Subject: Bench machine for screws in terminal plates

Hello,

We are a start-up selling assembly stations to small electrical workshops. Our first users are waiting for a benchtop inline screwdriving machine: plates travel on a belt past an automatic screwdriver. We need the first units on their benches soon, then 30 a year, and we expect to change details between units.

The plates are phenolic, 55 x 46 x 14 mm and 50 g. Each has four M2.5 brass inserts at 27 x 20 mm, with flanges 1 mm proud. One M2.5 x 8 socket screw (ISO 4762) per pass is enough; plates can go round again. Tighten to 0.25 N m, adjustable, and report bad screws. A pass may take 8 s, with at least three plates waiting. The belt must carry 40 N.

Our blow feeder sends one screw on a 24 V call, through an 8 mm hose with a 5 mm bore. Bits have the 6.35 mm hexagon of ISO 1173. There is 220 V single phase, with 120 W for the machine, and air at 6 bar in 4 mm tube.

It stands in a dry workshop, up to 40 C, on 900 x 700 mm of bench under a shelf at 600 mm. One person carries it: 15 kg at most. People will grab it, so 100 N sideways at the top of the frame or the tip of the head must bend nothing. A stop button must cut the power to all motion, with no restart by itself. No live mains part may be within reach.

Making cost should stay under 3,500 euros without the feeder, and we can't pay for tooling. The maker is a general machine builder with machining, grinding, sheet work, welding, routing and printing, and the usual suppliers of castings, mouldings, profiles, heat treatment, coatings and circuit boards.

Regards

The designer's answer:

**What a 50 g plate asks for**

The plate weighs 0.5 N, so friction on the belt can't resist 0.25 N m. Something must hold it against turning, and bring an M2.5 insert under the bit. The other load cases are 40 N on the belt, 100 N sideways on frame or head, and the feed cylinder's full thrust if someone opens the regulator.

**Main choices**

| Question | Chosen | Loses, and why |
|---|---|---|
| Locating the plate | A shoe on the head drops over it | Stop and side clamp: another actuator, valve and sensor, and they must clear the way out |
| Head feed | Air cylinder and stop screw | Motor and screw: a drive and a brake for a single depth, against the cost aim |
| Torque limit | Ball clutch | Current limit: the 35 g rotor at 16,000 rpm stores about 1.6 J, a full turn at 0.25 N m |
| Upright | One post behind the belt | Two columns: stiffer, but more pieces and a front still blocked with the guard off |
| Base | 9 mm plywood, 3 kg | 6 mm aluminium, 8 kg: about 16.5 kg in all |

**From chute to belt**

Plates slide down a 34 degree chute into a flat nest. The slope's tangent is 0.67, against about 0.2 for PTFE, so one PTFE liner runs from mouth to lip without a step. The 249 mm slope holds four plates, in a 48 mm channel for their 46 mm.

A twin-rod cylinder pushes the lowest plate 90 mm, off the lip and 7 mm down onto the belt. The pusher's long leg holds back the next. Slots under the cylinder set the plate's lane.

**Stopping within the shoe's catch**

The belt runs at pi x 27.5 mm x 100 rpm = 144 mm/s. A scatter of 20 ms moves the plate 2.9 mm. The shoe's 30 degree ramps draw it in from 3.5 mm each way, then leave 0.3 mm total play. The shoe also takes the tightening torque. A second pair of holes in it serves the insert at the plate's other end.

**One stroke, two jobs**

The shoe lands after 37 mm. The head goes on while the nose is pushed back 31.1 of its 33 mm, and the screw is tight at 68.1 of 70 mm. Two hinged jaws hold the screw; its head wedges them open, and they shut 1 mm above it once it is seated, so they can't lift the plate.

The cylinder stands 80.5 mm behind the guide rods. In plain bushes 45 mm long, with friction of 0.15, about 2 x 0.15 x 80.5 / 45 = 54% of its force would be lost. I use ball bushes on 8 mm hardened rods.

The arm is a solid 20 mm bar, because the thrust acts 53 mm in front of it and would twist a slotted profile more.

**Force and torque, axis by axis**

| Axis | Needs | Has |
|---|---|---|
| Belt | 40 N x 0.4 x 13.75 mm = 0.22 N m | 0.6 N m; the roller's own ball bearings carry the belt pull |
| Gate | about 1 N from four waiting plates | 39 N at 2.5 bar |
| Feed | 6.5 N of nose spring, plus the bit's push | 43 N at 2.5 bar, 104 N at 6 bar |
| Feed bushes | 104 N x 106 mm, over two bushes and 30 mm: 184 N | 431 N each |
| Spindle | 0.25 N m | 0.4 N m at 1,000 rpm |

The clutch spring gives 3 mm x 9.4 N/mm = 28 N. On 45 degree dimples at 5.5 mm radius that is 0.155 N m before friction. With friction I estimate 0.22 to 0.3 N m, set by a ring behind a window.

**Making thirty a year without tools**

| Pieces | Material | Process and what it asks |
|---|---|---|
| Base board | Plywood | Routed from one side |
| Rails, cross members, legs, posts | 6063 profile | Sawn square, drilled, tapped; one 20 mm section |
| Deck, bed, brackets, pusher, covers | 5052 sheet | Laser, some bent; inside radius at least the thickness |
| Arm, chute sides, end stop | 6061 bar | Sawn, drilled in jigs |
| Rollers, pillars | 6061 | Turned |
| End plates, bush block, yoke, head base, driver housing | 6061 | Milled; the two bush bores in one set-up |
| Spindle, clutch hub | 42CrMo4 | Turned, hardened, ground |
| Clutch sleeve, ball cage, jaws | Tool steel O1 | Turned or milled, hardened, ground |
| Quill, barrel | 420 stainless, bronze | Turned, the quill hardened; unlike metals slide on each other |
| Nose body | 7075 | Milled |
| Shoe, pusher guide | Clear PC, acetal | Milled |
| Chute floor, feed pipe | 304 | Laser and bent; one wide bend |
| Guide rods, idler shaft | Shaft steel, 303 | Turned; ends tapped or cross-tapped |
| Control box | Steel DC01 | Laser, bent |
| Mains hood | ABS V0 | Printed; a mould can't pay at 30 |

Motors, cylinders, valves, sensors, belt, bearings, power supply, safety relay and ducts are bought.

**Power, air and a stop**

The driver is capped at 3.5 A and the motors take turns. With 0.4 A for valves and relay and 0.3 A for sensors, logic and fault lamp, the peak is 4.2 A, or 100 W at 24 V. The stop button opens a relay that feeds motors, valves and the feeder's call; after a reset, nothing moves until start is pressed. A hood covers the 220 V wiring.

A trip before the lower reed switch closes means a crossed screw; no trip within 2 s means a stripped or missing one. At either, a red lamp on the control box lights, and the gate holds back the next plate until start is pressed, so the bad plate is the last on the belt. Wires run in slotted ducts. The head cable hangs in loops beside the post to follow the stroke. The screw hose enters a feed pipe with one bend of 40 mm radius.

**Assembly and service**

Conveyor, deck with chute and gate, arm and head are built aside. The panel is wired on the board first; then come conveyor, deck, arm and head. The yoke closes the head's guide last. For a new bit, once the guard is off, two screws release the quill and nose, and the bit pulls out of its ball catch.

**Check against the request**

Not yet in the model that follows: the head's guard with the shorter chute, and the larger mains hood, both named below. Both hold up its release, for safety.

- Bench and height: met, within 900 x 700 mm and under 600 mm. The board is 790 x 622 mm, about 817 mm with a sensor cable's bow; the height is 512 mm, which leaves the guard 88 mm under the shelf.
- Mass: to be checked with the head's guard and the larger mains hood; without them the estimate is 11.5 kg.
- Waiting plates: met, four on the slope; three once it is cut back for the guard, besides the one in the nest.
- Belt load of 40 N: met, 0.22 of 0.6 N m.
- Pass in 8 s: to be tested. Gate 1.8 s, belt 1.7, feed 0.9 and screw 1.0 make 5.4 s, before the screw's delivery.
- 0.25 N m: to be tested.
- Bad-screw reports: to be tested. The controller alone would leave a bad screw unseen, so it switches a fault lamp on the control box. How surely it tells one is to be tested: the lower reed switch closes 0.3 mm before the screw is seated, so a plate 0.3 mm too thick makes a good screw look crossed. The plates' tolerance on thickness is still to be asked of you.
- Screws, hose, bits, air: the sizes are met, with 4.5 mm screw heads in bores of 4.9 mm or more, an 8 mm hose union of 5 mm bore, a 6.4 mm socket for the 6.35 mm hexagon, and 4 mm tube fittings; the screw's way through hose and nose is to be tested.
- 120 W: to be tested. The peak is 100 W at 24 V; at 85% efficiency the supply would draw about 118 W from the mains. If it draws over 120 W, the driver's cap of 3.5 A must come down.
- 40 C: to be tested. The driver's bridge would overheat in steady running, so it relies on the 2 s limit and the pauses.
- 100 N at the post's top: to be tested with the board clamped down. The post sees 41 MPa, but its foot joint and the rail under it carry about 31 N m. Loose, the machine slides or tips first: the pull tips it with 43 N m, and toward its nearer edge the weight holds at most 113 N x 311 mm = 35 N m. So four M6 bolts hold the board to the bench, through holes at its ends, clear of the ducts. Even without the weight, the two farther from the front edge need hold only 43 N m / 405 mm = 106 N between them. The bolts come in the box, 80 mm long and threaded up to the head, with washers and nuts, for a bench top up to 60 mm thick.
- 100 N at the head's tip: to be tested. The hardened quill sees about 550 MPa, but with the head down the ball bushes reach their rated load, up to 24 N m may slip the arm's joint, and 7 N m twists the post on its foot. Before release, the bushes' static rating must be had from their maker and the grip of both joints worked out; a joint that would slip needs a dowel.
- Stop: met; power is cut and nothing restarts, though the head sinks slowly under its own 8 N.
- Mains out of reach: missed so far. Fingers can't reach a live part, but a thin tool could still enter the 5 mm holes over the breaker's terminal screws and in the supply's cover. The hood must grow to cover both, with vents that let no tool through to live parts; the supply's heat under it at 40 C is then to be tested.
- 3,500 euros: not costed. Profile frame, air feed, plywood and the absence of tooling serve it, but all pieces, guard included, have to be priced first.
- First units soon: not shown; delivery times are to be asked of the maker and suppliers.
- Changes between units: met, as no piece needs its own mould or die.

One more trade-off: no high-grip belt may be fitted, since the shoe must slide the plate.

And one danger: the head is unguarded and comes down with 43 N of air thrust plus its own 8 N, 51 N in all, or 112 N if someone opens the regulator. A clear fixed guard must enclose the stroke of head and yoke, with openings for the plates that let no finger reach them; the chute, whose loading end lies 3 mm behind the lowered head, must be cut back to three plates to make room for the guard's wall. The guard's cost, its hold against a 100 N grab and its weight are to be worked out; 3.5 kg are free for it and the larger hood together.

design.py (build123d, millimetres) builds the pieces and their assembly, and ends with product, the parts list, where each made piece names the folder of its shop programs. Its other words: bodies: what moves as one, the first standing still; joins: how the copies of a body hold; joints: a tree, each at 0 in the pose drawn; stops: copies that meet at the end of a range; couples: gears, screws, belts and cables; followers: pushed along until they touch; springs: their two ends; cables: drawn only; order: each copy with the way it comes from, and how far; show: about six seconds of the product at work; comes_out: pulls right out; carries: the load of its use; yearly: how many are made in a year; spec: the ratings, loads, sizes and flows of such a product; turn: leaves its place by turning; drives: what moves each axis; tools: tool points with their payload; unit: two parts of one bought reducer or screw. Part 1 of 4:

FILE: design.py
"""Benchtop inline screwdriving machine: chute and gate, belt conveyor, one blow-fed screwdriving head, open control panel."""

from math import acos, cos, degrees, pi, radians, sin, sqrt, tan

from build123d import *


X, Y, Z = Vector(1, 0, 0), Vector(0, 1, 0), Vector(0, 0, 1)

# Metric threads
PITCH = {2: 0.4, 2.5: 0.45, 3: 0.5, 4: 0.7, 5: 0.8, 6: 1}
CLEAR = {2: 2.4, 3: 3.4, 4: 4.5, 5: 5.5, 6: 6.6}
SINK = 2.24  # ISO 10642 head, in thread diameters
RUN_OUT = 3  # pitches of tap hole under a blind thread
LEAD_IN, DRILL_POINT = 0.4, 118
PILOT_D = 2.5  # for 3.5 tapping screws

# Base board
BOARD_L, BOARD_FRONT, BOARD_REAR, BOARD_T = 790, -225, 397, 9
SPARE_HOLES = [(-264, -91, 8), (-253, -86, 4)]
BENCH_HOLES = [(x, y) for x in (-380, 380) for y in (-115, 180)]  # M6 x 80 bolts, threaded up to the head, hold the board to the bench; they are packed loose and not among the pieces below

# Slotted profile 20 x 20, slot 6
PROFILE, PROFILE_R, CORE_D = 20, 1.5, 4.2
SLOT_W, LIP, CAVITY_W, CAVITY_DEEP, FLOOR_W, SLOT_DEEP = 6.2, 1.8, 11, 3.4, 5.6, 6.1
HALF = PROFILE / 2
END_THREAD, END_SINK_D, END_SINK = 15, 9, 7  # M5 end screws
BRACKET, BRACKET_T, BRACKET_HOLE, GUSSET = 28, 3, 17, 2
FOOT_BRACKET, FOOT_BRACKET_HOLE, WASHER_T = 20, 13, 0.8

# Conveyor
RAIL_L, RAIL_Y, LEG_L, LEG_X = 646, 65, 100, 305  # 4 mm to each roller lets no finger in
RAIL_Z = BOARD_T + LEG_L + HALF
RAIL_TOP, RAIL_OUT = RAIL_Z + HALF, RAIL_Y + HALF
CROSS_L, CROSS_X = 2 * (RAIL_Y - HALF), (-200, 0, 90, 132, 240)  # two flank the post and keep its rail from twisting
BED_L, BED_W, BED_T = 648, 109, 3
BED_HOLES = [(x, y) for x in CROSS_X[::2] for y in (-35, 35)]
ROLLER_D, ROLLER_X, ROLLER_END = 26, 340, RAIL_OUT - 1
BELT_W, BELT_T = 108, 1.5
BIG_BEARING, SMALL_BEARING, BEARING_W = (10, 12.9, 19), (8, 10.6, 16), 5  # 6800 and 688: bore, inner ring, outside
BIG_SEAT, SMALL_SEAT = BIG_BEARING[2] - 0.01, SMALL_BEARING[2] - 0.01  # M7
SLIP, END_FLOAT = 0.02, 0.6  # H7 seats; the drive roller's front bearing is free to slide so far
STUB = 85  # shaft ends, from the belt's middle
DRIVE_ROLLER = [(9, -STUB), (10.01, 0.5 - STUB), (10.01, END_FLOAT - RAIL_OUT), (12, END_FLOAT - RAIL_OUT), (12, -ROLLER_END), (ROLLER_D - 1, -ROLLER_END), (ROLLER_D, 0.5 - ROLLER_END),
                (ROLLER_D, ROLLER_END - 0.5), (ROLLER_D - 1, ROLLER_END), (12, ROLLER_END), (12, RAIL_OUT), (10.01, RAIL_OUT), (10.01, 80.2), (9.4, 80.5)]  # diameter, z; journals m5
COUPLING_DEEP, COUPLING_Y = 18, 70
CROWN, CROWN_FROM, IDLER_BORE = 0.4, 30, 13
IDLER_ROLLER = [(ROLLER_D - CROWN - 1, -ROLLER_END), (ROLLER_D - CROWN, 0.5 - ROLLER_END), (ROLLER_D, -CROWN_FROM),
                (ROLLER_D, CROWN_FROM), (ROLLER_D - CROWN, ROLLER_END - 0.5), (ROLLER_D - CROWN - 1, ROLLER_END)]
IDLER_SEAT = ROLLER_END - BEARING_W
IDLER_SHAFT = [(7, -STUB), (8, 0.5 - STUB), (8, -IDLER_SEAT), (10, -IDLER_SEAT), (10, IDLER_SEAT), (8, IDLER_SEAT), (8, STUB - 0.5), (7, STUB)]
PLATE_L, PLATE_T, PLATE_HOLES, PLATE_LIP_D, PLATE_R = 72, 6, (41, 63), 16, 2
TAKE_UP, TAKE_UP_W, TAKE_UP_END, EXIT_OFFSET = 7, 8.1, 13, 14
FLANGE_D, FLANGE_T, BLEND = 34, 3, 6
MOTOR_D, MOTOR_GEAR, MOTOR_L, MOTOR_BOSS, MOTOR_PCD = 28, 26, 57, 12, 22
MOTOR_SHAFT, MOTOR_SHAFT_L, MOTOR_FLAT = 6, 20, 2.5
MOTOR_HOLES = [(MOTOR_PCD / 2 * cos(radians(a)), MOTOR_PCD / 2 * sin(radians(a))) for a in (45, 135, 225, 315)]
TORQUE_BUSH, TORQUE_SLEEVE, FORK_END = (8, 12, 16, 2), 8, 9  # bore, hole, rim and its thickness; the motor hangs on its shaft, and its flange is a torque arm in rubber
MOTOR_Y = RAIL_OUT + PLATE_T + (TORQUE_SLEEVE + FLANGE_T) / 2

# Deck, chute and nest
DECK_X, DECK_Y, DECK_Z, DECK_T = (-230, -34), (40, 260), 135, 4
DECK_TOP = DECK_Z + DECK_T
PILLAR_D, PILLAR_L, PILLAR_THREAD = 16, DECK_Z - BOARD_T, 14
PILLARS = [(x, y) for x in (-190, -50) for y in (120, 245)]
DECK_EARTH_AT = (-168, 238)
CHUTE_X, CHUTE_Y, CHUTE_L, CHUTE_W, SLOPE = -156.5, 76.5, 249, 60, 34  # the foot of the slope, on its middle line
RISE, RUN = sin(radians(SLOPE)), cos(radians(SLOPE))
FLOOR_T, FLOOR_R, NEST_Y, NEST_END = 1, 2.5, (38, 114), -165
FLOOR_TOP = DECK_TOP + FLOOR_T
SIDE_T, SIDE_H, SIDE_FROM = 6, 12, 1
SIDE_Y = (CHUTE_W - SIDE_T) / 2
SIDE_HOLES, STRUT_HOLE, CHEEK_HOLES, SIDE_THREAD = (25, 232), 155, (50, 78), 8  # along the slope
LINER_T = 0.5  # PTFE from the chute's mouth to the lip: the last block reaches the stop at a friction up to 0.2
LINER_TOP = FLOOR_TOP + LINER_T
STOP_X, STOP_W, STOP_H, STOP_Y, STOP_HOLES = -223, 8, 15, (38, 102), (63, 92)
BEND_T, BEND_R = 3, 4  # cheek, strut and gate pusher
CHEEK_X, CHEEK_W, CHEEK_EAVE, CHEEK_H, FOOT_L, FOOT_HOLE, FOOT_PITCH = -102, 66, 39, 75, 26, 18, 24
STRUT_X, STRUT_END, STRUT_W = -37, 163, 64
WORK_L, WORK_W, WORK_H, WORK_X = 55, 46, 14, -191.5
WORK_HOLE_X, WORK_HOLE_Y, INSERT_FLANGE = 13.5, 10, (5.5, 1)
WORK_HOLES = [(x, y) for x in (-WORK_HOLE_X, WORK_HOLE_X) for y in (-WORK_HOLE_Y, WORK_HOLE_Y)]
INSERT_D, INSERT_L = 4, 8

# Gate: twin-rod air cylinder 10 x 90
GATE_X, GATE_Y, GATE_L, GATE_W, GATE_H, GATE_STROKE = -196.5, 130, 126, 44, 19, 90
GATE_Z = DECK_TOP + GATE_H / 2
GATE_BORE, GATE_ROD, GATE_RODS, GATE_PORTS = 10, 6, (-8, 8), (10, 116)
GATE_HOLES = [(-17.5, 60), (17.5, 60)]
GATE_PLUGS = [(4.5, 16), (4.5, 100)]
GROOVE_D, GROOVE_W, GROOVE_Z = 4, 2.4, GATE_H / 2 - 2.6
GATE_SWITCH_Y, GATE_SWITCH_L, GATE_SWITCH_SCREW = 14, 22, 3  # it sees the gate fully out
GATE_SET, GATE_SLOT_W = 4, 4  # slots that set the work's lane under the spindle
GATE_PLATE, GATE_GAP = (42, 8, 15), 4
PUSHER_Y = GATE_Y - GATE_GAP - GATE_PLATE[1] - BEND_T
PUSHER_X, PUSHER_L, PUSHER_H, PUSHER_HOLES = (-21, 32), 120, 15, (-10, 10)
GUIDE_X, GUIDE_Y, GUIDE_L, GUIDE_W, GUIDE_H, GUIDE_TAB = -163, 108, 150, 8, 15, (22, 12)
GUIDE_HOLES = [(4, 14), (14, 144)]
BLIND_M4 = 10

# Barrel sensors, M18 x 1
SENSOR_D, SENSOR_L, SENSOR_HOLE, SENSOR_NUT, BOOT_L = 18, 62, 18.5, (24, 5), 30
SENSOR_POST_X, SENSOR_POST_L, NEST_SENSOR_Y, SENSOR_TILT = -244, 50, 92, 45
TAB_T, TAB_R, TAB_W, TAB_L, TAB_HOLE = 4, 5, 28, 34, 20
STATION_X, STATION_Z, STATION_T, STATION_HOLES = 18, 143, 3, (-7, 7)

# Post, arm and head feed
POST_X, POST_L, ARM_L, ARM_Z = 111, 300, 80, 378
ARM_END = POST_X - HALF
ARM_THREAD, ARM_END_THREAD, CLAMP_X, CLAMP_Z = 8.5, 10, 28, -5  # a solid bar, which the thrust twists too little to move the bit
HEAD_X, HEAD_Y, HEAD_Z, FEED = 41, 12, 350, 70
ROD_D, ROD_X, ROD_Y, ROD_SEAT, ROD_THREAD = 8, (-11, 11), 25.5, 14, 12  # from the spindle
BUSH_D, BUSH_L, BUSH_SCREW = 15, 45, 36
BLOCK_W, BLOCK_FRONT, BLOCK_Z, LEDGE_T = 42, 16, 372, 9
ARM_FACE = RAIL_Y - HALF - HEAD_Y
YOKE_Z, YOKE_T, YOKE_SEAT, YOKE_R, STOP_SCREW_Y = 494, 10, 4, 9, 37
ROD_Z = HEAD_Z + 20 - ROD_SEAT
ROD_L = YOKE_Z + YOKE_SEAT - ROD_Z
GUIDE_ROD = [(ROD_D - 1, 0), (ROD_D, 0.5), (ROD_D, ROD_L - 0.5), (ROD_D - 1, ROD_L)]
RAM_X, RAM_Y, RAM_STROKE, RAM_L, RAM_CAP, RAM_TUBE, RAM_NOSE = 62, 118, 75, 127, (20, 12), 17.3, (16, 17)  # ISO 6432, bore 16
HANGER_T, HANGER_HOLES = 5, (-18, 0)
HANGER = [(-26, RAIL_Y - HALF - RAM_Y), (9, RAIL_Y - HALF - RAM_Y), (9, -26), (14, -14), (14, 14), (-14, 14), (-14, -14), (-26, RAIL_OUT - RAM_Y)]
RAM_Z = ARM_Z - HALF - HANGER_T
RAM_PORTS = (-6, 6 - RAM_L)
FLOAT_L = 26
REEDS = (336, 336 - FEED)

# Head: heights from the underside of its base
BASE_L, BASE_W, BASE_H, BASE_R, BASE_BORE = 84, 28, 20, 12, 14
LUG_W, LUG_REAR, LUG_R = 36, 31.5, 4.5
WING, WING_W, WING_R, WING_DEEP = (17, 39), 22, (3.5, 9), 17  # pockets
WING_POST, WING_POST_D, STANDOFF_L, PCB_T, COVER_T = 28, 6, 12, 1.6, 1.5
GROMMETS, GROMMET_D, TRIP_LEAD_X, TRIP_GROMMET_D = [(21, 7), (21, -7)], 6, 20.5, 5
CABLE_HOLES = [(x, y, GROMMET_D) for x, y in GROMMETS] + [(TRIP_LEAD_X, 0, TRIP_GROMMET_D)]
HOUSING_W, HOUSING_H, HOUSING_R, CLUTCH_BORE = 30, 80, 3, 17
HOUSING_HOLES = [(x, y) for x in (-11, 11) for y in (-10, 10)]
HOUSING_THREAD, HOUSING_SINK, QUILL_THREAD = 10, 3.5, 7
WINDOW = (16, 12)
HUB_BEARING_Z, GEAR_Z, GEAR_SCREW_Z = 70, 77, 80.5
TRIP_D, TRIP_Z, TRIP_HOLES, TRIP_THREAD, TRIP_SET = 5, 55.6, (-9, 9), 6, 1.5  # the sleeve's edge crosses its middle
TIE_W, TIE_T, TIE_Z, TIE_TILT = 2, 0.6, 84, 32

# Driver: 22 mm motor with two planetary stages, heights from the gear case's face
DRIVER_D, CASE_L, CAN_L = 22, 23, 42
MODULE, SUN_TEETH, RING_TEETH, PLANET_W = 0.4, 15, 45, 3.8
ORBIT, STAGE = MODULE * SUN_TEETH, 1 + RING_TEETH // SUN_TEETH
STAGE_Z = (15.9, 9.5)
PLANETS = [(ORBIT * cos(radians(a)), ORBIT * sin(radians(a))) for a in (0, 120, 240)]

# Spindle and clutch, heights from the underside of the head base
SPINDLE = [(11, 4), (12, 4.5), (12, 20), (10, 20), (10, 24.5), (9.4, 24.8), (8, 24.8), (8, 44.2), (6.45, 45), (6.45, 61.1), (3.94, 61.1), (3.94, 64.3), (3.34, 64.6)]
SPINDLE_RELIEF, SPINDLE_GROOVE, SPINDLE_HEX = (6.6, 24.8, 26.8), (10, 7.5, 9.5), (5.5, 59.1, 61.1)  # diameter or flats, from, to
SOCKET_AF, SOCKET_TOP, DETENT_D, DETENT_Z, CHIP_ROOM = 6.4, 18, 2.5, 8.5, 3  # ISO 1173 F 6.3
DETENT_R, DETENT_MOUTH, BIT_RING_CORD = 3.95, 2, 1.5  # the drill's point leaves a lip that keeps each ball in when the bit is drawn
BIT_L, BIT_D, BIT_AF, BIT_NECK = 150, 3, 6.35, 4.7
RING_Z, RING_D, RING_H, RING_HOLES, RING_HOLE, THIN_NUT = 33, 15, 6, 8, (2, 2.2), 4
RING_MIDDLE = RING_Z + RING_H / 2
RING_WAYS = [Vector(cos(2 * pi * k / RING_HOLES), sin(2 * pi * k / RING_HOLES), 0) for k in range(RING_HOLES)]
CLUTCH_SPRING = dict(wire=1.5, outer=13, active_coils=3.5, free_length=19, fitted_length=16)
# Two balls in a cage on the spindle sit in the hub's dimples; the sleeve only presses on them, and slides free of torque.
BALL_D, BALL_R, DIMPLE_D, CAGE_D, CAGE_AF = 3.5, 5.5, 3.3, 16.4, 5.6
HUB_D, HUB_Z, HUB_SCREW_Z, HUB_BORE = 15.8, 61.3, 67, 4
BALL_Z = HUB_Z + DIMPLE_D / 2 - BALL_D / sqrt(2)
CLUTCH_D, CAM_Z, CAM_TOP, CAM_BORE, CAM_LIFT = 16, 56, BALL_Z - BALL_D / 2, 6.5, 2
CAM_FOOT = SPINDLE[8][1] + CAM_LIFT
CAM_SLEEVE = [(8.2, CAM_FOOT), (9, CAM_FOOT + 0.4), (9, CAM_Z - 0.5), (10, CAM_Z), (CLUTCH_D, CAM_Z), (CLUTCH_D, CAM_TOP)]
CLUTCH_HUB = [(HUB_D, HUB_Z), (HUB_D, 69.5), (10, 69.5), (10, HUB_BEARING_Z), (8.006, HUB_BEARING_Z), (8.006, 75.6), (7.2, 76)]  # journal k5

# Quill and nose, heights from the underside of the head base
QUILL_D, QUILL_END, QUILL_FLANGE, QUILL_HOLES, QUILL_FLAT = 7, -72, 3, (-10, 10), 2.87
QUILL = [(6.76, QUILL_END), (6.96, QUILL_END + 0.4), (6.96, -18), (11, -16), (11, -QUILL_FLANGE), (26, -QUILL_FLANGE), (26, 0), (13.96, 0), (13.96, 1.6), (13.16, 2)]
QUILL_BORES = [(8, -9), (3.6, -40), (3.2, QUILL_END)]  # diameter, down to
NOSE_TRAVEL, PIN_D, PIN_Y, PIN_Z = 33, 2, 3.95, -58
QUILL_FLAT_Z = (PIN_Z - 0.9, PIN_Z + NOSE_TRAVEL + 0.9)
BARREL_D, BARREL_Z, COLLAR_D = 10, -120, 14
BARREL = [(9.2, BARREL_Z), (10.04, BARREL_Z + 0.8), (10.04, PIN_Z - 4), (COLLAR_D, PIN_Z - 4), (COLLAR_D, PIN_Z + 3.5), (COLLAR_D - 1, PIN_Z + 4)]
FORK_Z, FORK, PASSAGE_D = -146, 25, 5  # where the screw's way meets the bit's, for M2.5 heads; the nose's sizes count from here
FORK_WAY = Vector(sin(radians(FORK)), 0, cos(radians(FORK)))
NOSE_W, NOSE_T, NOSE_FOOT, NOSE_TOP, PIPE_SEAT, SPRING_FLOOR = 16, 20, -3, 36, (26, 35), 16
NOSE_SPRING = dict(wire=0.55, outer=6.7, active_coils=32, free_length=80, fitted_length=QUILL_END - FORK_Z - SPRING_FLOOR)  # 290 to 700 MPa
SOLE_Z, SOLE_W, SOLE_H, SOLE_HOLES, SOLE_THREAD = -14.5, 26, 7.5, (-9.5, 9.5), 6  # two feet beside the jaws carry the shoe
PIPE_D, PIPE_R, PIPE_LEGS, PIPE_BEND, PIPE_TWIST, SLEEVE_L = 8, 40, (11, 12), 55, 10, 16  # one bend of five diameters keeps the bore round
JAW_W, JAW_TIP, JAW_PIVOT, JAW_SLOT, JAW_FLOOR, JAW_SPRING_Z, JAW_OPEN = 9, -15, (6.7, 2), (9.2, 15), 3.3, 9, 7.5  # the jaws shut again over the seated head, so they can't lift the work by it
JAW_TOP = NOSE_FOOT - 0.05
JAW = [(0.05, JAW_TIP), (4, JAW_TIP), (9.7, -6), (9.7, 12.5), (4.7, 12.5), (4.7, JAW_TOP), (0.05, JAW_TOP)]  # y, z
JAW_VEE = [(3.6, JAW_TOP), (3.6, -9.6), (1.9, JAW_TIP)]  # y, z of a 90 degree groove's root: the screw's head wedges the jaws open on its ramp
JAW_POCKET, JAW_SLOT_R = (4.4, 3.9), 2.5
SCREW_D, SCREW_L = 2.5, 8  # the tooling suits ISO 4762 screws of this size
JAW_SPRING = dict(wire=0.5, outer=4.2, active_coils=4, free_length=7.8, fitted_length=5.3)
SCREW_Z = -10.9  # the screw's head lies on the ramps

# Centring shoe, clear: it lands on the work ahead of the jaws, draws it 3.5 each way under the bit, and takes the tightening torque
SHOE_L, SHOE_W, SHOE_LIPS, SHOE_R, SHOE_ROOF, SHOE_GROOVE = 67, 58, (44, 32), 3.5, 6, 1
SHOE_PLAY, SHOE_LAND, SHOE_RAMP, RAMP_ANGLE = 0.3, 3.5, 6, 30
SHOE_WINDOW, SHOE_WINDOW_Y, SHOE_WINDOW_R, SHOE_SINK = (10, 36), 3, 3, (6, 2)
SHOE_HOLES = [(side * WORK_HOLE_X + x, WORK_HOLE_Y) for side in (-1, 1) for x in SOLE_HOLES]  # one pair for each end of the work
SHOE_Z = SOLE_Z + SHOE_GROOVE - SHOE_ROOF

# Control panel
DUCT_W, DUCT_H, DUCT_WALL, DUCT_SLOT, DUCT_PITCH = 25, 40, 1.2, 5, 10
DUCT_Y, CROSS_DUCT_X = (213.5, 384.5), (-110, 275)
CROSS_DUCT_L, PANEL_Y = DUCT_Y[1] - DUCT_Y[0] - DUCT_W - 1, sum(DUCT_Y) / 2
DUCT_HOLES, CROSS_DUCT_HOLES = (-370, 0, 370), (-50, 50)
SUPPLY_AT, SUPPLY, SUPPLY_STEP, SUPPLY_HOLES = (-330, 310), (84, 106, 36), (12, 16), (-35, 35)
SUPPLY_POLES = {"L": 30, "N": 20, "PE": 10, "-": -15, "+": -25}
DIN_AT, DIN_L, DIN_HOLES = (-202, 296), 130, (-57, 57)  # IEC 60715, 35 x 7.5
BREAKER_X, RELAY_X, EARTH_X, BREAKER_W, EARTH_W, DEVICE_L, WIRE_Z = -232, -155, -259, 36, 16, 82, 27
CORD_D, CORD_Y, CLIP_REACH, CLIP_T = 6, 241.5, 10, 2
SADDLE_X, SADDLE_HOLES, SADDLE_T, CORD_SQUEEZE = -384, (-8, 8), 2.5, 1
HOOD_X, HOOD_Y, HOOD_H, HOOD_T, HOOD_R = (-374.5, -287.5, -210), (228, 256.5, 366), 37, 2, 3  # over every 220 V core and terminal
HOOD_POSTS, HOOD_POST_D, HOOD_PLAY = [(-368.5, 233.5), (-216, 233.5), (-216, 360), (-281.5, 360)], 9, 0.4
HOOD_SLOT_W, LOW_VOLT_Z, DECK_WIRE = 4.5, 36, (348, 15)  # y and z of the deck's earth wire
HEAD_CABLE_D, TUBES_D = 4, 8.5
VALVES_AT, VALVE_X, DUMP_X, VALVE_PORTS, MANIFOLD, VALVE = (57, 296), (-20, 0), 20, (-8, 8), (80, 50, 20), (18, 60, 27)
MANIFOLD_HOLES = [(-35, -18), (35, 18)]
INLET_AT, INLET_W, INLET_H, INLET_T, INLET_R = (110, 355), 52, 108, 4, 5
REGULATOR_AT, REGULATOR_W, REGULATOR_HOLES, COUPLING_AT, SOCKET_AT = (-11, 76), 25, (-7, 7), (13, 54), (14, 98)  # x, z on the inlet bracket
COUPLING_D, COUPLING_AF = 16, 19  # M16 x 1
CONTROLLER_AT, CONTROLLER = (190, 297), (100, 110)
CONTROLLER_HOLES = [(x, y) for x in (-45, 45) for y in (-50, 50)]
FRONT_TERMINALS = {"supply": -35, "stop": -25, "belt": -15, "station": -5, "exit": 5, "gate": 15, "feed": 25, "air": 35}
REAR_TERMINALS = {"nest": -35, "out": -15, "fault": 15, "start": 25, "speed": 35}
SIDE_TERMINALS = {"head": -22, "feeder": 2, "screw": 14, "up": 26, "down": 36}
HEAD_BOARD = (24, 38.5, 20)  # from, to, width
BOX_X, BOX_Y, BOX_H, BOX_T, BOX_FOOT = (290, 356), (240, 354), 34, 1.5, 16
BOX_HOLES, BUTTON_X, BUTTON_Y, KNOB_Y, STOP_BUTTON_Y, CONTROL_Z = (252, 314), 315, (306, 272), 290, 340, 26
BUTTON_D, POT_D, STOP_BUTTON_D = 12, 7, 16
LAMP_AT = (335, 256)  # the fault lamp fits a button's hole


def at(x, y, z, up=Z, across=None):
    """A place whose z axis points along up, and its x axis along across."""
    return Location(Plane((x, y, z), x_dir=across or (Y if abs(Vector(up).X) > 0.01 else X), z_dir=up))


def block(x0, x1, y0, y1, z0, z1, mode=Mode.ADD):
    with Locations(((x0 + x1) / 2, (y0 + y1) / 2, (z0 + z1) / 2)):
        Box(abs(x1 - x0), abs(y1 - y0), abs(z1 - z0), mode=mode)


def boss(start, along, d, length, end_d=None, mode=Mode.ADD):
    """A cylinder, or with end_d a cone, from start."""
    with Locations(Location(Plane(start, z_dir=along))):
        if end_d is None:
            Cylinder(d / 2, length, align=(Align.CENTER, Align.CENTER, Align.MIN), mode=mode)
        else:
            Cone(d / 2, end_d / 2, length, align=(Align.CENTER, Align.CENTER, Align.MIN), mode=mode)


def bore(start, along, d, depth, end_d=None):
    boss(start, along, d, depth, end_d, Mode.SUBTRACT)


def seat(start, along, d, depth):
    """A bore with a lead-in chamfer."""
    bore(start, along, d, depth)
    bore(start, along, d + 2 * LEAD_IN, LEAD_IN, d)


def tapped(start, along, d, depth):
    """A blind thread and the tap hole under it."""
    bore(start, along, d, depth)
    bore(start, along, d - PITCH[d], depth + RUN_OUT * PITCH[d])


def countersunk(start, along, d, depth):
    bore(start, along, CLEAR[d], depth)
    bore(start, along, SINK * d, (SINK * d - CLEAR[d]) / 2, CLEAR[d])


def hexagon(flats, z0, z1, mode=Mode.ADD):
    with BuildSketch(Plane.XY.offset(z0)) as plan:
        RegularPolygon(flats / 2, 6, major_radius=False)
    extrude(plan.sketch, amount=z1 - z0, mode=mode)


def turned(outline, mode=Mode.ADD):
    """A solid about z from (diameter, z) corners."""
    with BuildSketch(Plane.XZ) as half:
        Polygon((0, outline[0][1]), *[(d / 2, z) for d, z in outline], (0, outline[-1][1]), align=None)
    revolve(half.sketch, Axis.Z, mode=mode)


def corner(sketch, point):
    return sketch.vertices().sort_by_distance(Vector(point))[0]


def bent_section(plane, line, t, radius):
    """The section of a bent sheet: the metal lies left of line, and each bend has that inside radius."""
    points = [Vector(p) for p in line]
    ways = [(b - a).normalized() for a, b in zip(points, points[1:])]
    normals = [Z.cross(way) for way in (ways[0], *ways, ways[-1])]
    far = [p + (a + b) * (t / (1 + a.dot(b))) for p, a, b in zip(points, normals, normals[1:])]
    with BuildSketch(plane) as section:
        Polygon(*points, *reversed(far), align=None)
        for near, other, a, b in zip(points[1:], far[1:], ways, ways[1:]):
            inner, outer = (other, near) if a.cross(b).Z > 0 else (near, other)
            fillet(corner(section, inner), radius)
            fillet(corner(section, outer), radius + t)
    return section.sketch


def on_slope(along, above=0):
    """x and z from the chute's foot."""
    return along * RUN - above * RISE, along * RISE + above * RUN


# Frame and conveyor

def profile_section():
    slot = [(SLOT_W, 0), (SLOT_W, LIP), (CAVITY_W, LIP), (CAVITY_W, CAVITY_DEEP), (FLOOR_W, SLOT_DEEP)]
    with BuildSketch() as section:
        RectangleRounded(PROFILE, PROFILE, PROFILE_R)
        with PolarLocations(HALF, 4):
            Polygon(*[(-deep, w / 2) for w, deep in slot], *[(-deep, -w / 2) for w, deep in reversed(slot)], align=None, mode=Mode.SUBTRACT)
        Circle(CORE_D / 2, mode=Mode.SUBTRACT)
    return section.sketch


def make_profile(length, tapped_ends=0):
    with BuildPart() as profile:
        extrude(profile_section(), amount=length)
        for z, way in [(0, Z), (length, -Z)][:tapped_ends]:
            bore((0, 0, z), way, 5, END_THREAD)
    return profile.part


def rail_holes(posts):
    """Mouth and direction of each end screw's hole; the rail's x points away from the belt."""
    return [((HALF, 0, RAIL_L / 2 + x), -X) for x in CROSS_X] + [((0, -HALF, RAIL_L / 2 + x), Y) for x in posts]


def make_front_rail(posts=()):
    with BuildPart() as rail:
        extrude(profile_section(), amount=RAIL_L)
        for mouth, way in rail_holes(posts):
            bore(mouth, way, CLEAR[5], PROFILE)
            bore(mouth, way, END_SINK_D, END_SINK)
    return rail.part


def make_rear_rail():
    return make_front_rail((POST_X, SENSOR_POST_X))


def make_cross_member():
    return make_profile(CROSS_L, 2)


def make_leg():
    return make_profile(LEG_L)


def make_post():
    with BuildPart() as post:
        add(make_profile(POST_L, 1))
        bore((HALF, 0, ARM_Z - RAIL_TOP), -X, CLEAR[5], PROFILE)  # the arm's bolt sets the head's height
    return post.part


ARM_HOLES = ([((HEAD_X + x - ARM_END, 0, HALF), -Z) for x in ROD_X] + [((RAM_X + x - ARM_END, 0, -HALF), Z) for x in HANGER_HOLES]
             + [((CLAMP_X - ARM_END, HALF, CLAMP_Z), -Y)])  # mouth and direction


def make_arm():
    """Its origin is the middle of the end that lies on the post."""
    with BuildPart() as arm:
        block(-ARM_L, 0, -HALF, HALF, -HALF, HALF)
        for mouth, way in ARM_HOLES:
            tapped(mouth, way, 4, ARM_THREAD)
        bore((-BRACKET_HOLE, 0, HALF), -Z, 4, PROFILE)
        tapped((0, 0, 0), -X, 5, ARM_END_THREAD)
    return arm.part


def make_sensor_post():
    return make_profile(SENSOR_POST_L, 2)


FEET = [(x, side * (RAIL_OUT + FOOT_BRACKET_HOLE)) for side in (-1, 1) for x in (-LEG_X, LEG_X)]
INLET_FEET = [(INLET_AT[0] + x, INLET_AT[1] - FOOT_HOLE) for x in (-FOOT_PITCH / 2, FOOT_PITCH / 2)]
VALVE_FEET = [(VALVES_AT[0] + x, VALVES_AT[1] + y) for x, y in MANIFOLD_HOLES]
SUPPLY_FEET = [(SUPPLY_AT[0], SUPPLY_AT[1] + y) for y in SUPPLY_HOLES]
CONTROLLER_FEET = [(CONTROLLER_AT[0] + x, CONTROLLER_AT[1] + y) for x, y in CONTROLLER_HOLES]
BOARD_BOLTS = {4: FEET + PILLARS + INLET_FEET + VALVE_FEET, 3: SUPPLY_FEET + CONTROLLER_FEET}  # from below
PANEL_SCREWS = ([(x, y, 1.5) for y in DUCT_Y for x in DUCT_HOLES] + [(x, PANEL_Y + y, 1.5) for x in CROSS_DUCT_X for y in CROSS_DUCT_HOLES]
                + [(DIN_AT[0] + x, DIN_AT[1], 1) for x in DIN_HOLES] + [(SADDLE_X, CORD_Y + y, SADDLE_T) for y in SADDLE_HOLES]
                + [(BOX_X[1] + BOX_FOOT - 6, y, BOX_T) for y in BOX_HOLES])  # x, y, thickness held
PILOTS = [(x, y) for x, y, _ in PANEL_SCREWS] + HOOD_POSTS


def make_base_board():
    with BuildPart() as board:
        block(-BOARD_L / 2, BOARD_L / 2, BOARD_FRONT, BOARD_REAR, 0, BOARD_T)
        for d, places in BOARD_BOLTS.items():
            for x, y in places:
                countersunk((x, y, 0), Z, d, BOARD_T)
        for x, y, d in SPARE_HOLES + [(x, y, CLEAR[6]) for x, y in BENCH_HOLES] + [(x, y, PILOT_D) for x, y in PILOTS]:
            bore((x, y, 0), Z, d, BOARD_T)
    return board.part


def make_bed():
    with BuildPart() as bed:
        with BuildSketch():
            RectangleRounded(BED_L, BED_W, PLATE_R)
        extrude(amount=BED_T)
        for x, y in BED_HOLES:
            countersunk((x, y, BED_T), -Z, 3, BED_T)
    return bed.part


def eye_plan(eye_d, length, holes, hole_d):
    """A strip as high as the rail, with a round eye about the roller's axis."""
    with BuildSketch() as plan:
        Rectangle(length, PROFILE, align=(Align.MIN, Align.CENTER))
        Circle(eye_d / 2)
        fillet(plan.vertices().filter_by(lambda v: 0 < v.X < eye_d and abs(v.Y) > 1), BLEND)
        fillet(plan.vertices().group_by(Axis.X)[-1], PLATE_R)
        with Locations(*[(x, 0) for x in holes]):
            Circle(hole_d / 2, mode=Mode.SUBTRACT)
    return plan.sketch


def make_drive_plate():
    with BuildPart() as plate:
        extrude(eye_plan(ROLLER_D, PLATE_L, PLATE_HOLES, CLEAR[4]), amount=PLATE_T)
        seat((0, 0, 0), Z, BIG_BEARING[2] + SLIP, BEARING_W)
        bore((0, 0, 0), Z, PLATE_LIP_D, PLATE_T)
    return plate.part


def make_motor_flange():
    with BuildPart() as flange:
        extrude(eye_plan(FLANGE_D, PLATE_HOLES[0] + FORK_END, PLATE_HOLES[:1], TORQUE_BUSH[1]), amount=FLANGE_T)
        block(PLATE_HOLES[0], PLATE_L, -TORQUE_BUSH[1] / 2, TORQUE_BUSH[1] / 2, 0, FLANGE_T, Mode.SUBTRACT)  # the fork takes torque only
        bore((0, 0, 0), Z, MOTOR_BOSS + 0.1, FLANGE_T)
        for x, y in MOTOR_HOLES:
            countersunk((x, y, 0), Z, 3, FLANGE_T)
    return flange.part


def make_idler_plate():
    with BuildPart() as plate:
        with BuildSketch():
            with Locations(((PLATE_L - TAKE_UP_END) / 2, 0)):
                RectangleRounded(PLATE_L + TAKE_UP_END, PROFILE, PLATE_R)
            SlotCenterToCenter(TAKE_UP, TAKE_UP_W, mode=Mode.SUBTRACT)
            with Locations(*[(x, 0) for x in PLATE_HOLES]):
                Circle(CLEAR[4] / 2, mode=Mode.SUBTRACT)
        extrude(amount=PLATE_T)
        bore((EXIT_OFFSET, 0, 0), Z, 3, PLATE_T)
        bore((-TAKE_UP_END, 0, PLATE_T / 2), X, CLEAR[3], TAKE_UP_END)  # tension screw
    return plate.part


def make_drive_roller():
    with BuildPart() as roller:
        turned(DRIVE_ROLLER)
        seat((0, 0, DRIVE_ROLLER[-1][1]), -Z, MOTOR_SHAFT, COUPLING_DEEP)
        bore((ROLLER_D / 2, 0, COUPLING_Y), -X, 4, ROLLER_D / 2)
    return roller.part


def make_idler_roller():
    with BuildPart() as roller:
        turned(IDLER_ROLLER)
        Hole(IDLER_BORE / 2)
        for side in (-1, 1):
            seat((0, 0, side * ROLLER_END), Z * -side, SMALL_SEAT, BEARING_W)
    return roller.part


def make_idler_shaft():
    with BuildPart() as shaft:
        turned(IDLER_SHAFT)
        for side in (-1, 1):
            bore((5, 0, side * (RAIL_OUT + PLATE_T / 2)), -X, 3, 10)
    return shaft.part


# Deck, chute and gate

DECK_SCREWS = ([(GUIDE_X + x, GUIDE_Y + y) for x, y in GUIDE_HOLES] + [(STOP_X, y) for y in STOP_HOLES])
FOOT_SCREWS = ([(CHEEK_X + s * FOOT_PITCH / 2, CHUTE_Y + CHUTE_W / 2 + BEND_T - FOOT_HOLE) for s in (-1, 1)]
               + [(STRUT_X - FOOT_HOLE, CHUTE_Y + s * FOOT_PITCH / 2) for s in (-1, 1)])
GATE_SCREWS = [(GATE_X + x, GATE_Y + y) for x, y in GATE_HOLES]


def make_deck():
    with BuildPart() as deck:
        with BuildSketch():
            RectangleRounded(DECK_X[1] - DECK_X[0], DECK_Y[1] - DECK_Y[0], PLATE_R, align=Align.MIN)
            with Locations(*[(x - DECK_X[0], y - DECK_Y[0]) for x, y in GATE_SCREWS]):
                SlotCenterToCenter(GATE_SET, GATE_SLOT_W, rotation=90, mode=Mode.SUBTRACT)
        extrude(amount=DECK_T)
        for d, places in ((CLEAR[4], DECK_SCREWS), (CLEAR[3], FOOT_SCREWS), (4, [DECK_EARTH_AT])):
            for x, y in places:
                bore((x - DECK_X[0], y - DECK_Y[0], 0), Z, d, DECK_T)
        for x, y in PILLARS:
            countersunk((x - DECK_X[0], y - DECK_Y[0], DECK_T), -Z, 4, DECK_T)
    return deck.part


def make_pillar():
    with BuildPart() as pillar:
        boss((0, 0, 0), Z, PILLAR_D, PILLAR_L)
        tapped((0, 0, 0), Z, 4, PILLAR_THREAD)
        tapped((0, 0, PILLAR_L), -Z, 4, PILLAR_THREAD)
    return pillar.part


def make_chute_sheet(under, t):
    """One sheet, its underside so far above the floor's face: the nest with its lip over the belt, and the slope."""
    back, top = STOP_X - STOP_W / 2 - CHUTE_X, under + t
    line = [on_slope(CHUTE_L, top), (-top * tan(radians(SLOPE / 2)), top), (back, top)]
    with BuildPart() as sheet:
        extrude(bent_section(Plane.XZ, line, t, FLOOR_R - top), amount=CHUTE_W / 2, both=True)
        block(back, NEST_END - CHUTE_X, NEST_Y[0] - CHUTE_Y, NEST_Y[1] - CHUTE_Y, under, top)
        for y in STOP_HOLES:
            bore((STOP_X - CHUTE_X, y - CHUTE_Y, top), -Z, CLEAR[4], t)
        for along in (*SIDE_HOLES, STRUT_HOLE):
            x, z = on_slope(along, top)
            for y in (-SIDE_Y, SIDE_Y):
                bore((x, y, z), (RISE, 0, -RUN), CLEAR[3], t)
    return sheet.part


def make_chute_floor():
    return make_chute_sheet(-FLOOR_T, FLOOR_T)


def make_chute_liner():
    """The chute's sides and the end stop clamp it to the floor."""
    return make_chute_sheet(0, LINER_T)


def make_front_chute_side(cheek_holes=()):
    with BuildPart() as side:
        block(SIDE_FROM, CHUTE_L, -SIDE_T / 2, SIDE_T / 2, 0, SIDE_H)
        for x in (*SIDE_HOLES, STRUT_HOLE):
            tapped((x, 0, 0), Z, 3, SIDE_THREAD)
        for x in cheek_holes:
            bore((x, SIDE_T / 2, SIDE_H / 2), -Y, 3, SIDE_T)
    return side.part


def make_rear_chute_side():
    return make_front_chute_side(CHEEK_HOLES)


CHEEK_SCREWS = [(CHUTE_X + x, FLOOR_TOP + z) for x, z in (on_slope(s, LINER_T + SIDE_H / 2) for s in CHEEK_HOLES)]


def make_cheek():
    with BuildPart() as cheek:
        extrude(bent_section(Plane.YZ, [(-FOOT_L, 0), (0, 0), (0, CHEEK_EAVE)], BEND_T, BEND_R), amount=CHEEK_W / 2, both=True)
        with BuildSketch(Plane.XZ) as gable:
            Polygon((-CHEEK_W / 2, CHEEK_EAVE), (CHEEK_W / 2, CHEEK_EAVE), (0, CHEEK_H), align=None)
            fillet(corner(gable, (0, CHEEK_H)), PLATE_R)
        extrude(amount=BEND_T)
        for x, z in CHEEK_SCREWS:
            bore((x - CHEEK_X, 0, z - DECK_TOP), -Y, CLEAR[3], BEND_T)
        for x in (-FOOT_PITCH / 2, FOOT_PITCH / 2):
            bore((x, -FOOT_HOLE, 0), Z, 3, BEND_T)
    return cheek.part


def make_strut():
    """Its origin is under the upright's outer face."""
    reach, lift = STRUT_X - CHUTE_X, FLOOR_T
    end_x, end_z = on_slope(STRUT_END, -FLOOR_T - BEND_T)
    hole_x, hole_z = on_slope(STRUT_HOLE, -FLOOR_T)
    knee = end_z + lift - (end_x - reach) * RISE / RUN
    with BuildPart() as strut:
        extrude(bent_section(Plane.XZ, [(-FOOT_L, 0), (0, 0), (0, knee), (end_x - reach, end_z + lift)], BEND_T, BEND_R), amount=STRUT_W / 2, both=True)
        for side in (-1, 1):
            bore((-FOOT_HOLE, side * FOOT_PITCH / 2, 0), Z, 3, BEND_T)
            bore((hole_x - reach, side * SIDE_Y, hole_z + lift), (RISE, 0, -RUN), CLEAR[3], BEND_T)
    return strut.part


def make_end_stop():
    with BuildPart() as stop:
        block(-STOP_W / 2, STOP_W / 2, 0, STOP_Y[1] - STOP_Y[0], 0, STOP_H)
        for y in STOP_HOLES:
            tapped((0, y - STOP_Y[0], 0), Z, 4, BLIND_M4)
    return stop.part


def make_pusher_guide():
    tab_w, tab_l = GUIDE_TAB
    with BuildPart() as guide:
        with BuildSketch() as plan:
            Polygon((0, 0), (GUIDE_W, 0), (GUIDE_W, GUIDE_L - tab_l), (tab_w, GUIDE_L - tab_l), (tab_w, GUIDE_L), (0, GUIDE_L), align=None)
            fillet(corner(plan, (GUIDE_W, GUIDE_L - tab_l)), LUG_R)
        extrude(amount=GUIDE_H)
        for x, y in GUIDE_HOLES:
            tapped((x, y, 0), Z, 4, BLIND_M4)
    return guide.part


def make_gate_pusher():
    """Its face pushes one block out, and its long leg holds back the next."""
    with BuildPart() as pusher:
        extrude(bent_section(Plane.XY, [(PUSHER_X[0], 0), (PUSHER_X[1], 0), (PUSHER_X[1], PUSHER_L)], BEND_T, BEND_R), amount=PUSHER_H / 2, both=True)
        for x in PUSHER_HOLES:
            countersunk((x, 0, 0), Y, 3, BEND_T)
    return pusher.part


TAB_WAY = Vector(cos(radians(SENSOR_TILT)), 0, sin(radians(SENSOR_TILT)))
TAB_UP = TAB_WAY.cross(Y)


def make_nest_bracket():
    """Its origin is at the bend, under the sensor's middle."""
    tip = TAB_WAY * TAB_L
    with BuildPart() as bracket:
        extrude(bent_section(Plane.XZ, [(-PROFILE - 4, 0), (0, 0), (tip.X, tip.Z)], TAB_T, TAB_R), amount=TAB_W / 2, both=True)
        block(-PROFILE - 4, -4, RAIL_Y - HALF - NEST_SENSOR_Y, 0, 0, TAB_T)
        bore((-HALF - 4, RAIL_Y - NEST_SENSOR_Y, 0), Z, CLEAR[5], TAB_T)
        bore(TAB_WAY * TAB_HOLE, TAB_UP, SENSOR_HOLE, TAB_T)
    return bracket.part


def make_station_plate():
    with BuildPart() as plate:
        with BuildSketch():
            with Locations((0, -HALF)):
                RectangleRounded(TAB_W, STATION_Z - RAIL_Z + HALF + TAB_W / 2, PLATE_R, align=(Align.CENTER, Align.MIN))
            with Locations((0, STATION_Z - RAIL_Z)):
                Circle(SENSOR_HOLE / 2, mode=Mode.SUBTRACT)
            with Locations(*[(x, 0) for x in STATION_HOLES]):
                Circle(CLEAR[4] / 2, mode=Mode.SUBTRACT)
        extrude(amount=STATION_T)
    return plate.part


# Head feed

LEDGE_Z = ARM_Z + HALF - BLOCK_Z


def make_bush_block():
    """It lies against the arm's face and hangs on the arm's top by a ledge."""
    with BuildPart() as guide:
        with BuildSketch():
            with Locations((0, BLOCK_FRONT)):
                RectangleRounded(BLOCK_W, ARM_FACE + PROFILE - BLOCK_FRONT, PLATE_R, align=(Align.CENTER, Align.MIN))
        extrude(amount=BUSH_L)
        for z0, z1 in ((0, LEDGE_Z), (LEDGE_Z + LEDGE_T, BUSH_L)):
            block(-BLOCK_W, BLOCK_W, ARM_FACE, ARM_FACE + PROFILE, z0, z1, Mode.SUBTRACT)
        for x in ROD_X:
            seat((x, ROD_Y, 0), Z, BUSH_D, BUSH_L)
            bore((x, ARM_FACE + HALF, LEDGE_Z), Z, CLEAR[4], LEDGE_T)
            bore((x, ARM_FACE, BUSH_SCREW), -Y, 4, ARM_FACE - ROD_Y)
    return guide.part


def make_guide_rod():
    with BuildPart() as rod:
        turned(GUIDE_ROD)
        tapped((0, 0, 0), Z, 4, ROD_THREAD)
        tapped((0, 0, ROD_L), -Z, 4, ROD_THREAD)
    return rod.part


YOKE_EYE = (RAM_X - HEAD_X, RAM_Y - HEAD_Y)


def make_yoke():
    left, right, (x, y) = ROD_X[0] - YOKE_R, ROD_X[1] + YOKE_R, YOKE_EYE
    with BuildPart() as yoke:
        with BuildSketch() as plan:
            Polygon((left, ROD_Y - YOKE_R), (right, ROD_Y - YOKE_R), (x + YOKE_R + 2, y + YOKE_R), (x - YOKE_R, y + YOKE_R), (left, ROD_Y + YOKE_R), align=None)
            fillet(plan.vertices(), BLEND)
        extrude(amount=YOKE_T)
        for rod_x in ROD_X:
            seat((rod_x, ROD_Y, 0), Z, ROD_D, YOKE_SEAT)
            bore((rod_x, ROD_Y, 0), Z, CLEAR[4], YOKE_T)
        bore((x, y, 0), Z, CLEAR[6], YOKE_T)
        bore((0, STOP_SCREW_Y, 0), Z, 4, YOKE_T)
    return yoke.part


def make_cylinder_plate():
    with BuildPart() as plate:
        with BuildSketch() as plan:
            Polygon(*HANGER, align=None)
            fillet(plan.vertices(), 3)
            Circle(RAM_NOSE[0] / 2 + 0.15, mode=Mode.SUBTRACT)
            with Locations(*[(x, RAIL_Y - RAM_Y) for x in HANGER_HOLES]):
                Circle(2.5, mode=Mode.SUBTRACT)
        extrude(amount=HANGER_T)
    return plate.part


# Head

def wing_plan(side):
    with BuildSketch() as plan:
        with Locations((side * sum(WING) / 2, 0)):
            Rectangle(WING[1] - WING[0], WING_W)
        for x, radius in zip(WING, WING_R):
            fillet(plan.vertices().filter_by(lambda v: abs(v.X - side * x) < 0.01), radius)
    return plan.sketch


def make_head_base():
    with BuildPart() as base:
        with BuildSketch() as plan:
            RectangleRounded(BASE_L, BASE_W, BASE_R)
            Rectangle(LUG_W, LUG_REAR, align=(Align.CENTER, Align.MIN))
            fillet(plan.vertices().filter_by(lambda v: abs(abs(v.X) - LUG_W / 2) < 0.01), LUG_R)
        extrude(amount=BASE_H)
        for side, post_z in ((-1, STANDOFF_L), (1, STANDOFF_L + PCB_T)):
            extrude(wing_plan(side), amount=WING_DEEP, mode=Mode.SUBTRACT)
            boss((side * WING_POST, 0, post_z), Z, WING_POST_D, WING_DEEP - post_z)
            bore((side * WING_POST, 0, 0), Z, 3, BASE_H)
        seat((0, 0, 0), Z, BASE_BORE, BASE_H)
        for x, y in HOUSING_HOLES:
            bore((x, y, 0), Z, CLEAR[3], BASE_H)
            bore((x, y, 0), Z, 6, HOUSING_SINK)
        for x in QUILL_HOLES:
            tapped((x, 0, 0), Z, 3, QUILL_THREAD)
        for x in ROD_X:
            seat((x, ROD_Y, BASE_H), -Z, ROD_D, ROD_SEAT)
            bore((x, ROD_Y, 0), Z, CLEAR[4], BASE_H)
        for x, y, d in CABLE_HOLES:
            bore((x, y, WING_DEEP), Z, d, BASE_H - WING_DEEP)
    return base.part


def make_wing_cover():
    with BuildPart() as cover:
        with BuildSketch():
            RectangleRounded(BASE_L - 2, BASE_W - 2, BASE_R - 1)
            with Locations((WING[0] - 2, 0)):
                Rectangle(BASE_L, BASE_W, align=(Align.MAX, Align.CENTER), mode=Mode.SUBTRACT)
            with Locations((WING_POST, 0)):
                Circle(CLEAR[3] / 2, mode=Mode.SUBTRACT)
        extrude(amount=COVER_T)
    return cover.part


def make_driver_housing():
    top = BASE_H + HOUSING_H
    with BuildPart() as housing:
        with BuildSketch(Plane.XY.offset(BASE_H)):
            RectangleRounded(HOUSING_W, BASE_W, HOUSING_R)
        extrude(amount=HOUSING_H)
        seat((0, 0, BASE_H), Z, BIG_SEAT, BEARING_W)
        bore((0, 0, BASE_H), Z, CLUTCH_BORE, HUB_BEARING_Z - BASE_H)
        seat((0, 0, GEAR_Z), -Z, SMALL_BEARING[2] + SLIP, GEAR_Z - HUB_BEARING_Z)
        seat((0, 0, top), -Z, DRIVER_D + 0.05, top - GEAR_Z)
        bore((-HOUSING_W / 2, 0, GEAR_SCREW_Z), X, CLEAR[3], HOUSING_W)
        for x, y in HOUSING_HOLES:
            tapped((x, y, BASE_H), Z, 3, HOUSING_THREAD)
        bore((HOUSING_W / 2, 0, TRIP_Z), -X, TRIP_D + TRIP_SET, HOUSING_W / 2)
        for y in TRIP_HOLES:
            tapped((HOUSING_W / 2, y, TRIP_Z), -X, 2, TRIP_THREAD)
        with BuildSketch(Plane.YZ):  # the torque ring is set through this window
            with Locations((0, RING_MIDDLE)):
                RectangleRounded(*WINDOW, 3.5)
        extrude(amount=-HOUSING_W, mode=Mode.SUBTRACT)
    return housing.part


POINT_SLOPE = 1 / tan(radians(DRILL_POINT / 2))
DETENT_FLOOR = SOCKET_AF / 2 + (DETENT_D + 0.1 - DETENT_MOUTH) / 2 * POINT_SLOPE

def make_spindle():
    flats, hex_from, hex_to = SPINDLE_HEX
    with BuildPart() as spindle:
        turned(SPINDLE)
        for d, z0, z1 in (SPINDLE_RELIEF, SPINDLE_GROOVE):
            with BuildSketch(Plane.XY.offset(z0)):
                Circle(CLUTCH_D / 2)
                Circle(d / 2, mode=Mode.SUBTRACT)
            extrude(amount=z1 - z0, mode=Mode.SUBTRACT)
        with BuildSketch(Plane.XY.offset(hex_from)):
            Circle(CLUTCH_D / 2)
            RegularPolygon(flats / 2, 6, major_radius=False, mode=Mode.SUBTRACT)
        extrude(amount=hex_to - hex_from, mode=Mode.SUBTRACT)
        hexagon(SOCKET_AF, SPINDLE[0][1], SOCKET_TOP, Mode.SUBTRACT)
        bore((0, 0, SOCKET_TOP), Z, SOCKET_AF - 0.1, CHIP_ROOM)  # room for the broach's chips
        for way in (Y, -Y):
            bore(Z * DETENT_Z + way * DETENT_FLOOR, way, DETENT_D + 0.1, SPINDLE[1][0] / 2)
            bore(Z * DETENT_Z + way * DETENT_FLOOR, -way, DETENT_D + 0.1, (DETENT_D + 0.1) / 2 * POINT_SLOPE, 0)
    return spindle.part


def make_torque_ring():
    """A 1.5 mm key turns it by its holes, and locks it by the set screw in the first."""
    with BuildPart() as ring:
        boss((0, 0, RING_Z), Z, RING_D, RING_H)
        bore((0, 0, RING_Z), Z, 8, RING_H)
        for way, size in zip(RING_WAYS, [(3, RING_D / 2)] + [RING_HOLE] * (RING_HOLES - 1)):
            bore(Z * RING_MIDDLE - way * (RING_D / 2), way, *size)
    return ring.part


def make_cam_sleeve():
    with BuildPart() as sleeve:
        turned(CAM_SLEEVE)
        bore((0, 0, CAM_FOOT), Z, CAM_BORE, CAM_TOP - CAM_FOOT)
    return sleeve.part


def make_ball_cage():
    _, low, high = SPINDLE_HEX
    with BuildPart() as cage:
        with BuildSketch(Plane.XY.offset(low)):
            Circle(CAGE_D / 2)
            RegularPolygon(CAGE_AF / 2, 6, major_radius=False, mode=Mode.SUBTRACT)
            with Locations((0, -BALL_R), (0, BALL_R)):
                Circle((BALL_D + 0.1) / 2, mode=Mode.SUBTRACT)
        extrude(amount=high - low)
    return cage.part


def make_clutch_hub():
    with BuildPart() as hub:
        turned(CLUTCH_HUB)
        seat((0, 0, HUB_Z), Z, HUB_BORE, CLUTCH_D)
        seat((0, 0, CLUTCH_HUB[-1][1]), -Z, HUB_BORE, 1)
        for y in (-BALL_R, BALL_R):
            bore((0, y, HUB_Z), Z, DIMPLE_D, DIMPLE_D / 2, 0)
        bore((HUB_D / 2, 0, HUB_SCREW_Z), -X, 3, HUB_D / 2)
    return hub.part


def make_quill():
    with BuildPart() as quill:
        turned(QUILL)
        for d, z in QUILL_BORES:
            bore((0, 0, z), Z, d, QUILL[-1][1] - z)
        block(-QUILL_D, QUILL_D, QUILL_FLAT, QUILL_D, *QUILL_FLAT_Z, Mode.SUBTRACT)  # the nose's pin runs on this flat
        for x in QUILL_HOLES:
            bore((x, 0, 0), -Z, CLEAR[3], QUILL_FLANGE)
    return quill.part


def make_barrel():
    with BuildPart() as barrel:
        turned(BARREL)
        seat((0, 0, BARREL[-1][1]), -Z, QUILL_D, BARREL[-1][1] - BARREL_Z)
        bore((-COLLAR_D / 2, PIN_Y, PIN_Z), X, PIN_D, COLLAR_D)
    return barrel.part


def nose_outline():
    """x and z of the Y-shaped body; its branch ends square to the feed pipe."""
    side, mouth = Y.cross(FORK_WAY), FORK_WAY * PIPE_SEAT[1]
    outer = mouth + side * 6
    inner = mouth + side * ((NOSE_TOP - mouth.Z) / side.Z)
    crotch = outer - FORK_WAY * ((outer.X - SOLE_W / 2) / FORK_WAY.X)
    instep = SOLE_Z + SOLE_H
    return [(-SOLE_W / 2, SOLE_Z), (SOLE_W / 2, SOLE_Z), *[(p.X, p.Z) for p in (crotch, outer, inner)],
            (-NOSE_W / 2, NOSE_TOP), (-NOSE_W / 2, instep + (SOLE_W - NOSE_W) / 2), (-SOLE_W / 2, instep)]


def make_nose_body():
    with BuildPart() as nose:
        with BuildSketch(Plane.XZ) as side:
            Polygon(*nose_outline(), align=None)
            fillet([corner(side, nose_outline()[k]) for k in (2, 6)], BLEND)
        extrude(amount=NOSE_T / 2, both=True)
        block(-JAW_SLOT[0] / 2, JAW_SLOT[0] / 2, -NOSE_T, NOSE_T, SOLE_Z, NOSE_FOOT, Mode.SUBTRACT)
        for x in SOLE_HOLES:
            tapped((x, 0, SOLE_Z), Z, 3, SOLE_THREAD)
        bore((0, 0, NOSE_FOOT), Z, PASSAGE_D, NOSE_TOP - NOSE_FOOT)
        bore((0, 0, SPRING_FLOOR), Z, QUILL_D, NOSE_TOP - SPRING_FLOOR)
        seat((0, 0, NOSE_TOP), -Z, BARREL_D, NOSE_TOP + FORK_Z - BARREL_Z)
        bore(FORK_WAY * PIPE_SEAT[1], -FORK_WAY, PASSAGE_D - 0.1, PIPE_SEAT[1])
        bore(FORK_WAY * PIPE_SEAT[1], -FORK_WAY, PIPE_D + 0.1, PIPE_SEAT[1] - PIPE_SEAT[0])
        for way in (-1, 1):
            with BuildSketch(Plane.XZ.offset(way * JAW_FLOOR)):
                RectangleRounded(JAW_SLOT[0], 2 * JAW_SLOT[1], JAW_SLOT_R)
            extrude(amount=way * NOSE_T, mode=Mode.SUBTRACT)
            bore((-NOSE_W / 2, way * JAW_PIVOT[0], JAW_PIVOT[1]), X, PIN_D, (NOSE_W + SOLE_W) / 2)
    return nose.part


def make_jaw():
    with BuildPart() as jaw:
        with BuildSketch(Plane.YZ) as side:
            Polygon(*JAW, align=None)
            fillet(corner(side, JAW[-2]), 1.1)
            with Locations(JAW_PIVOT):
                Circle((PIN_D + 0.1) / 2, mode=Mode.SUBTRACT)
        extrude(amount=JAW_W / 2, both=True)
        for root, z in JAW_VEE:
            with BuildSketch(Plane.XY.offset(z)):
                RegularPolygon(root, 4)
        loft(ruled=True, mode=Mode.SUBTRACT)
        bore((0, JAW[-2][0], JAW_SPRING_Z), Y, *JAW_POCKET)
    return jaw.part


def make_centring_shoe():
    """Its origin is the middle of the face that lands on the work; the work's corners stand out between its four lips."""
    lips = SHOE_LAND + SHOE_RAMP
    with BuildPart() as shoe:
        with BuildSketch(Plane.XY.offset(-lips)) as plan:
            Rectangle(SHOE_L, SHOE_LIPS[1])
            Rectangle(SHOE_LIPS[0], SHOE_W)
            fillet(plan.vertices().sort_by_distance((0, 0, 0))[:4], SHOE_R)
        extrude(amount=lips + SHOE_ROOF)
        for z, spread in ((0, 0), (-SHOE_LAND, 0), (-lips, 2 * SHOE_RAMP * tan(radians(RAMP_ANGLE)))):
            with BuildSketch(Plane.XY.offset(z)):
                Rectangle(WORK_L + SHOE_PLAY + spread, WORK_W + SHOE_PLAY + spread)
        loft(ruled=True, mode=Mode.SUBTRACT)
        with BuildSketch():
            with Locations(*[(x, SHOE_WINDOW_Y) for x in (-WORK_HOLE_X, WORK_HOLE_X)]):
                RectangleRounded(*SHOE_WINDOW, SHOE_WINDOW_R)
        extrude(amount=SHOE_ROOF, mode=Mode.SUBTRACT)
        with Locations((0, WORK_HOLE_Y, SHOE_ROOF)):  # the nose's feet lie in this groove
            Box(SHOE_L, NOSE_T + 0.1, 2 * SHOE_GROOVE, mode=Mode.SUBTRACT)
        for x, y in SHOE_HOLES:
            bore((x, y, 0), Z, CLEAR[3], SHOE_ROOF)
            bore((x, y, 0), Z, *SHOE_SINK)
    return shoe.part


PIPE_TOWARD = Y * cos(radians(PIPE_TWIST)) + FORK_WAY.cross(Y) * sin(radians(PIPE_TWIST))


def pipe_path():
    """From the nose's branch: out at the fork's angle, then leaning to the rear."""
    lean = FORK_WAY * cos(radians(PIPE_BEND)) + PIPE_TOWARD * sin(radians(PIPE_BEND))
    reach = PIPE_R * tan(radians(PIPE_BEND / 2))
    knee = FORK_WAY * (PIPE_LEGS[0] + reach)
    with BuildLine() as path:
        Line((0, 0, 0), knee - FORK_WAY * reach)
        TangentArc(knee - FORK_WAY * reach, knee + lean * reach, tangent=FORK_WAY)
        Line(knee + lean * reach, knee + lean * (reach + PIPE_LEGS[1]))
    return path.wire(), knee + lean * (reach + PIPE_LEGS[1]), lean


def make_feed_pipe():
    path = pipe_path()[0]
    with BuildPart() as pipe:
        with BuildSketch(Plane((0, 0, 0), z_dir=FORK_WAY)):
            Circle(PIPE_D / 2)
            Circle(PASSAGE_D / 2, mode=Mode.SUBTRACT)
        sweep(path=path)
    return pipe.part


def make_ring(inner, outer, length):
    with BuildPart() as ring:
        with BuildSketch():
            Circle(outer / 2)
            Circle(inner / 2, mode=Mode.SUBTRACT)
        extrude(amount=length)
    return ring.part


def make_spring(wire, outer, fitted_length, **_):
    return make_ring(outer - 2 * wire, outer, fitted_length)


def make_clutch_spring():
    return make_spring(**CLUTCH_SPRING)


def make_nose_spring():
    return make_spring(**NOSE_SPRING)


def make_jaw_spring():
    return make_spring(**JAW_SPRING)
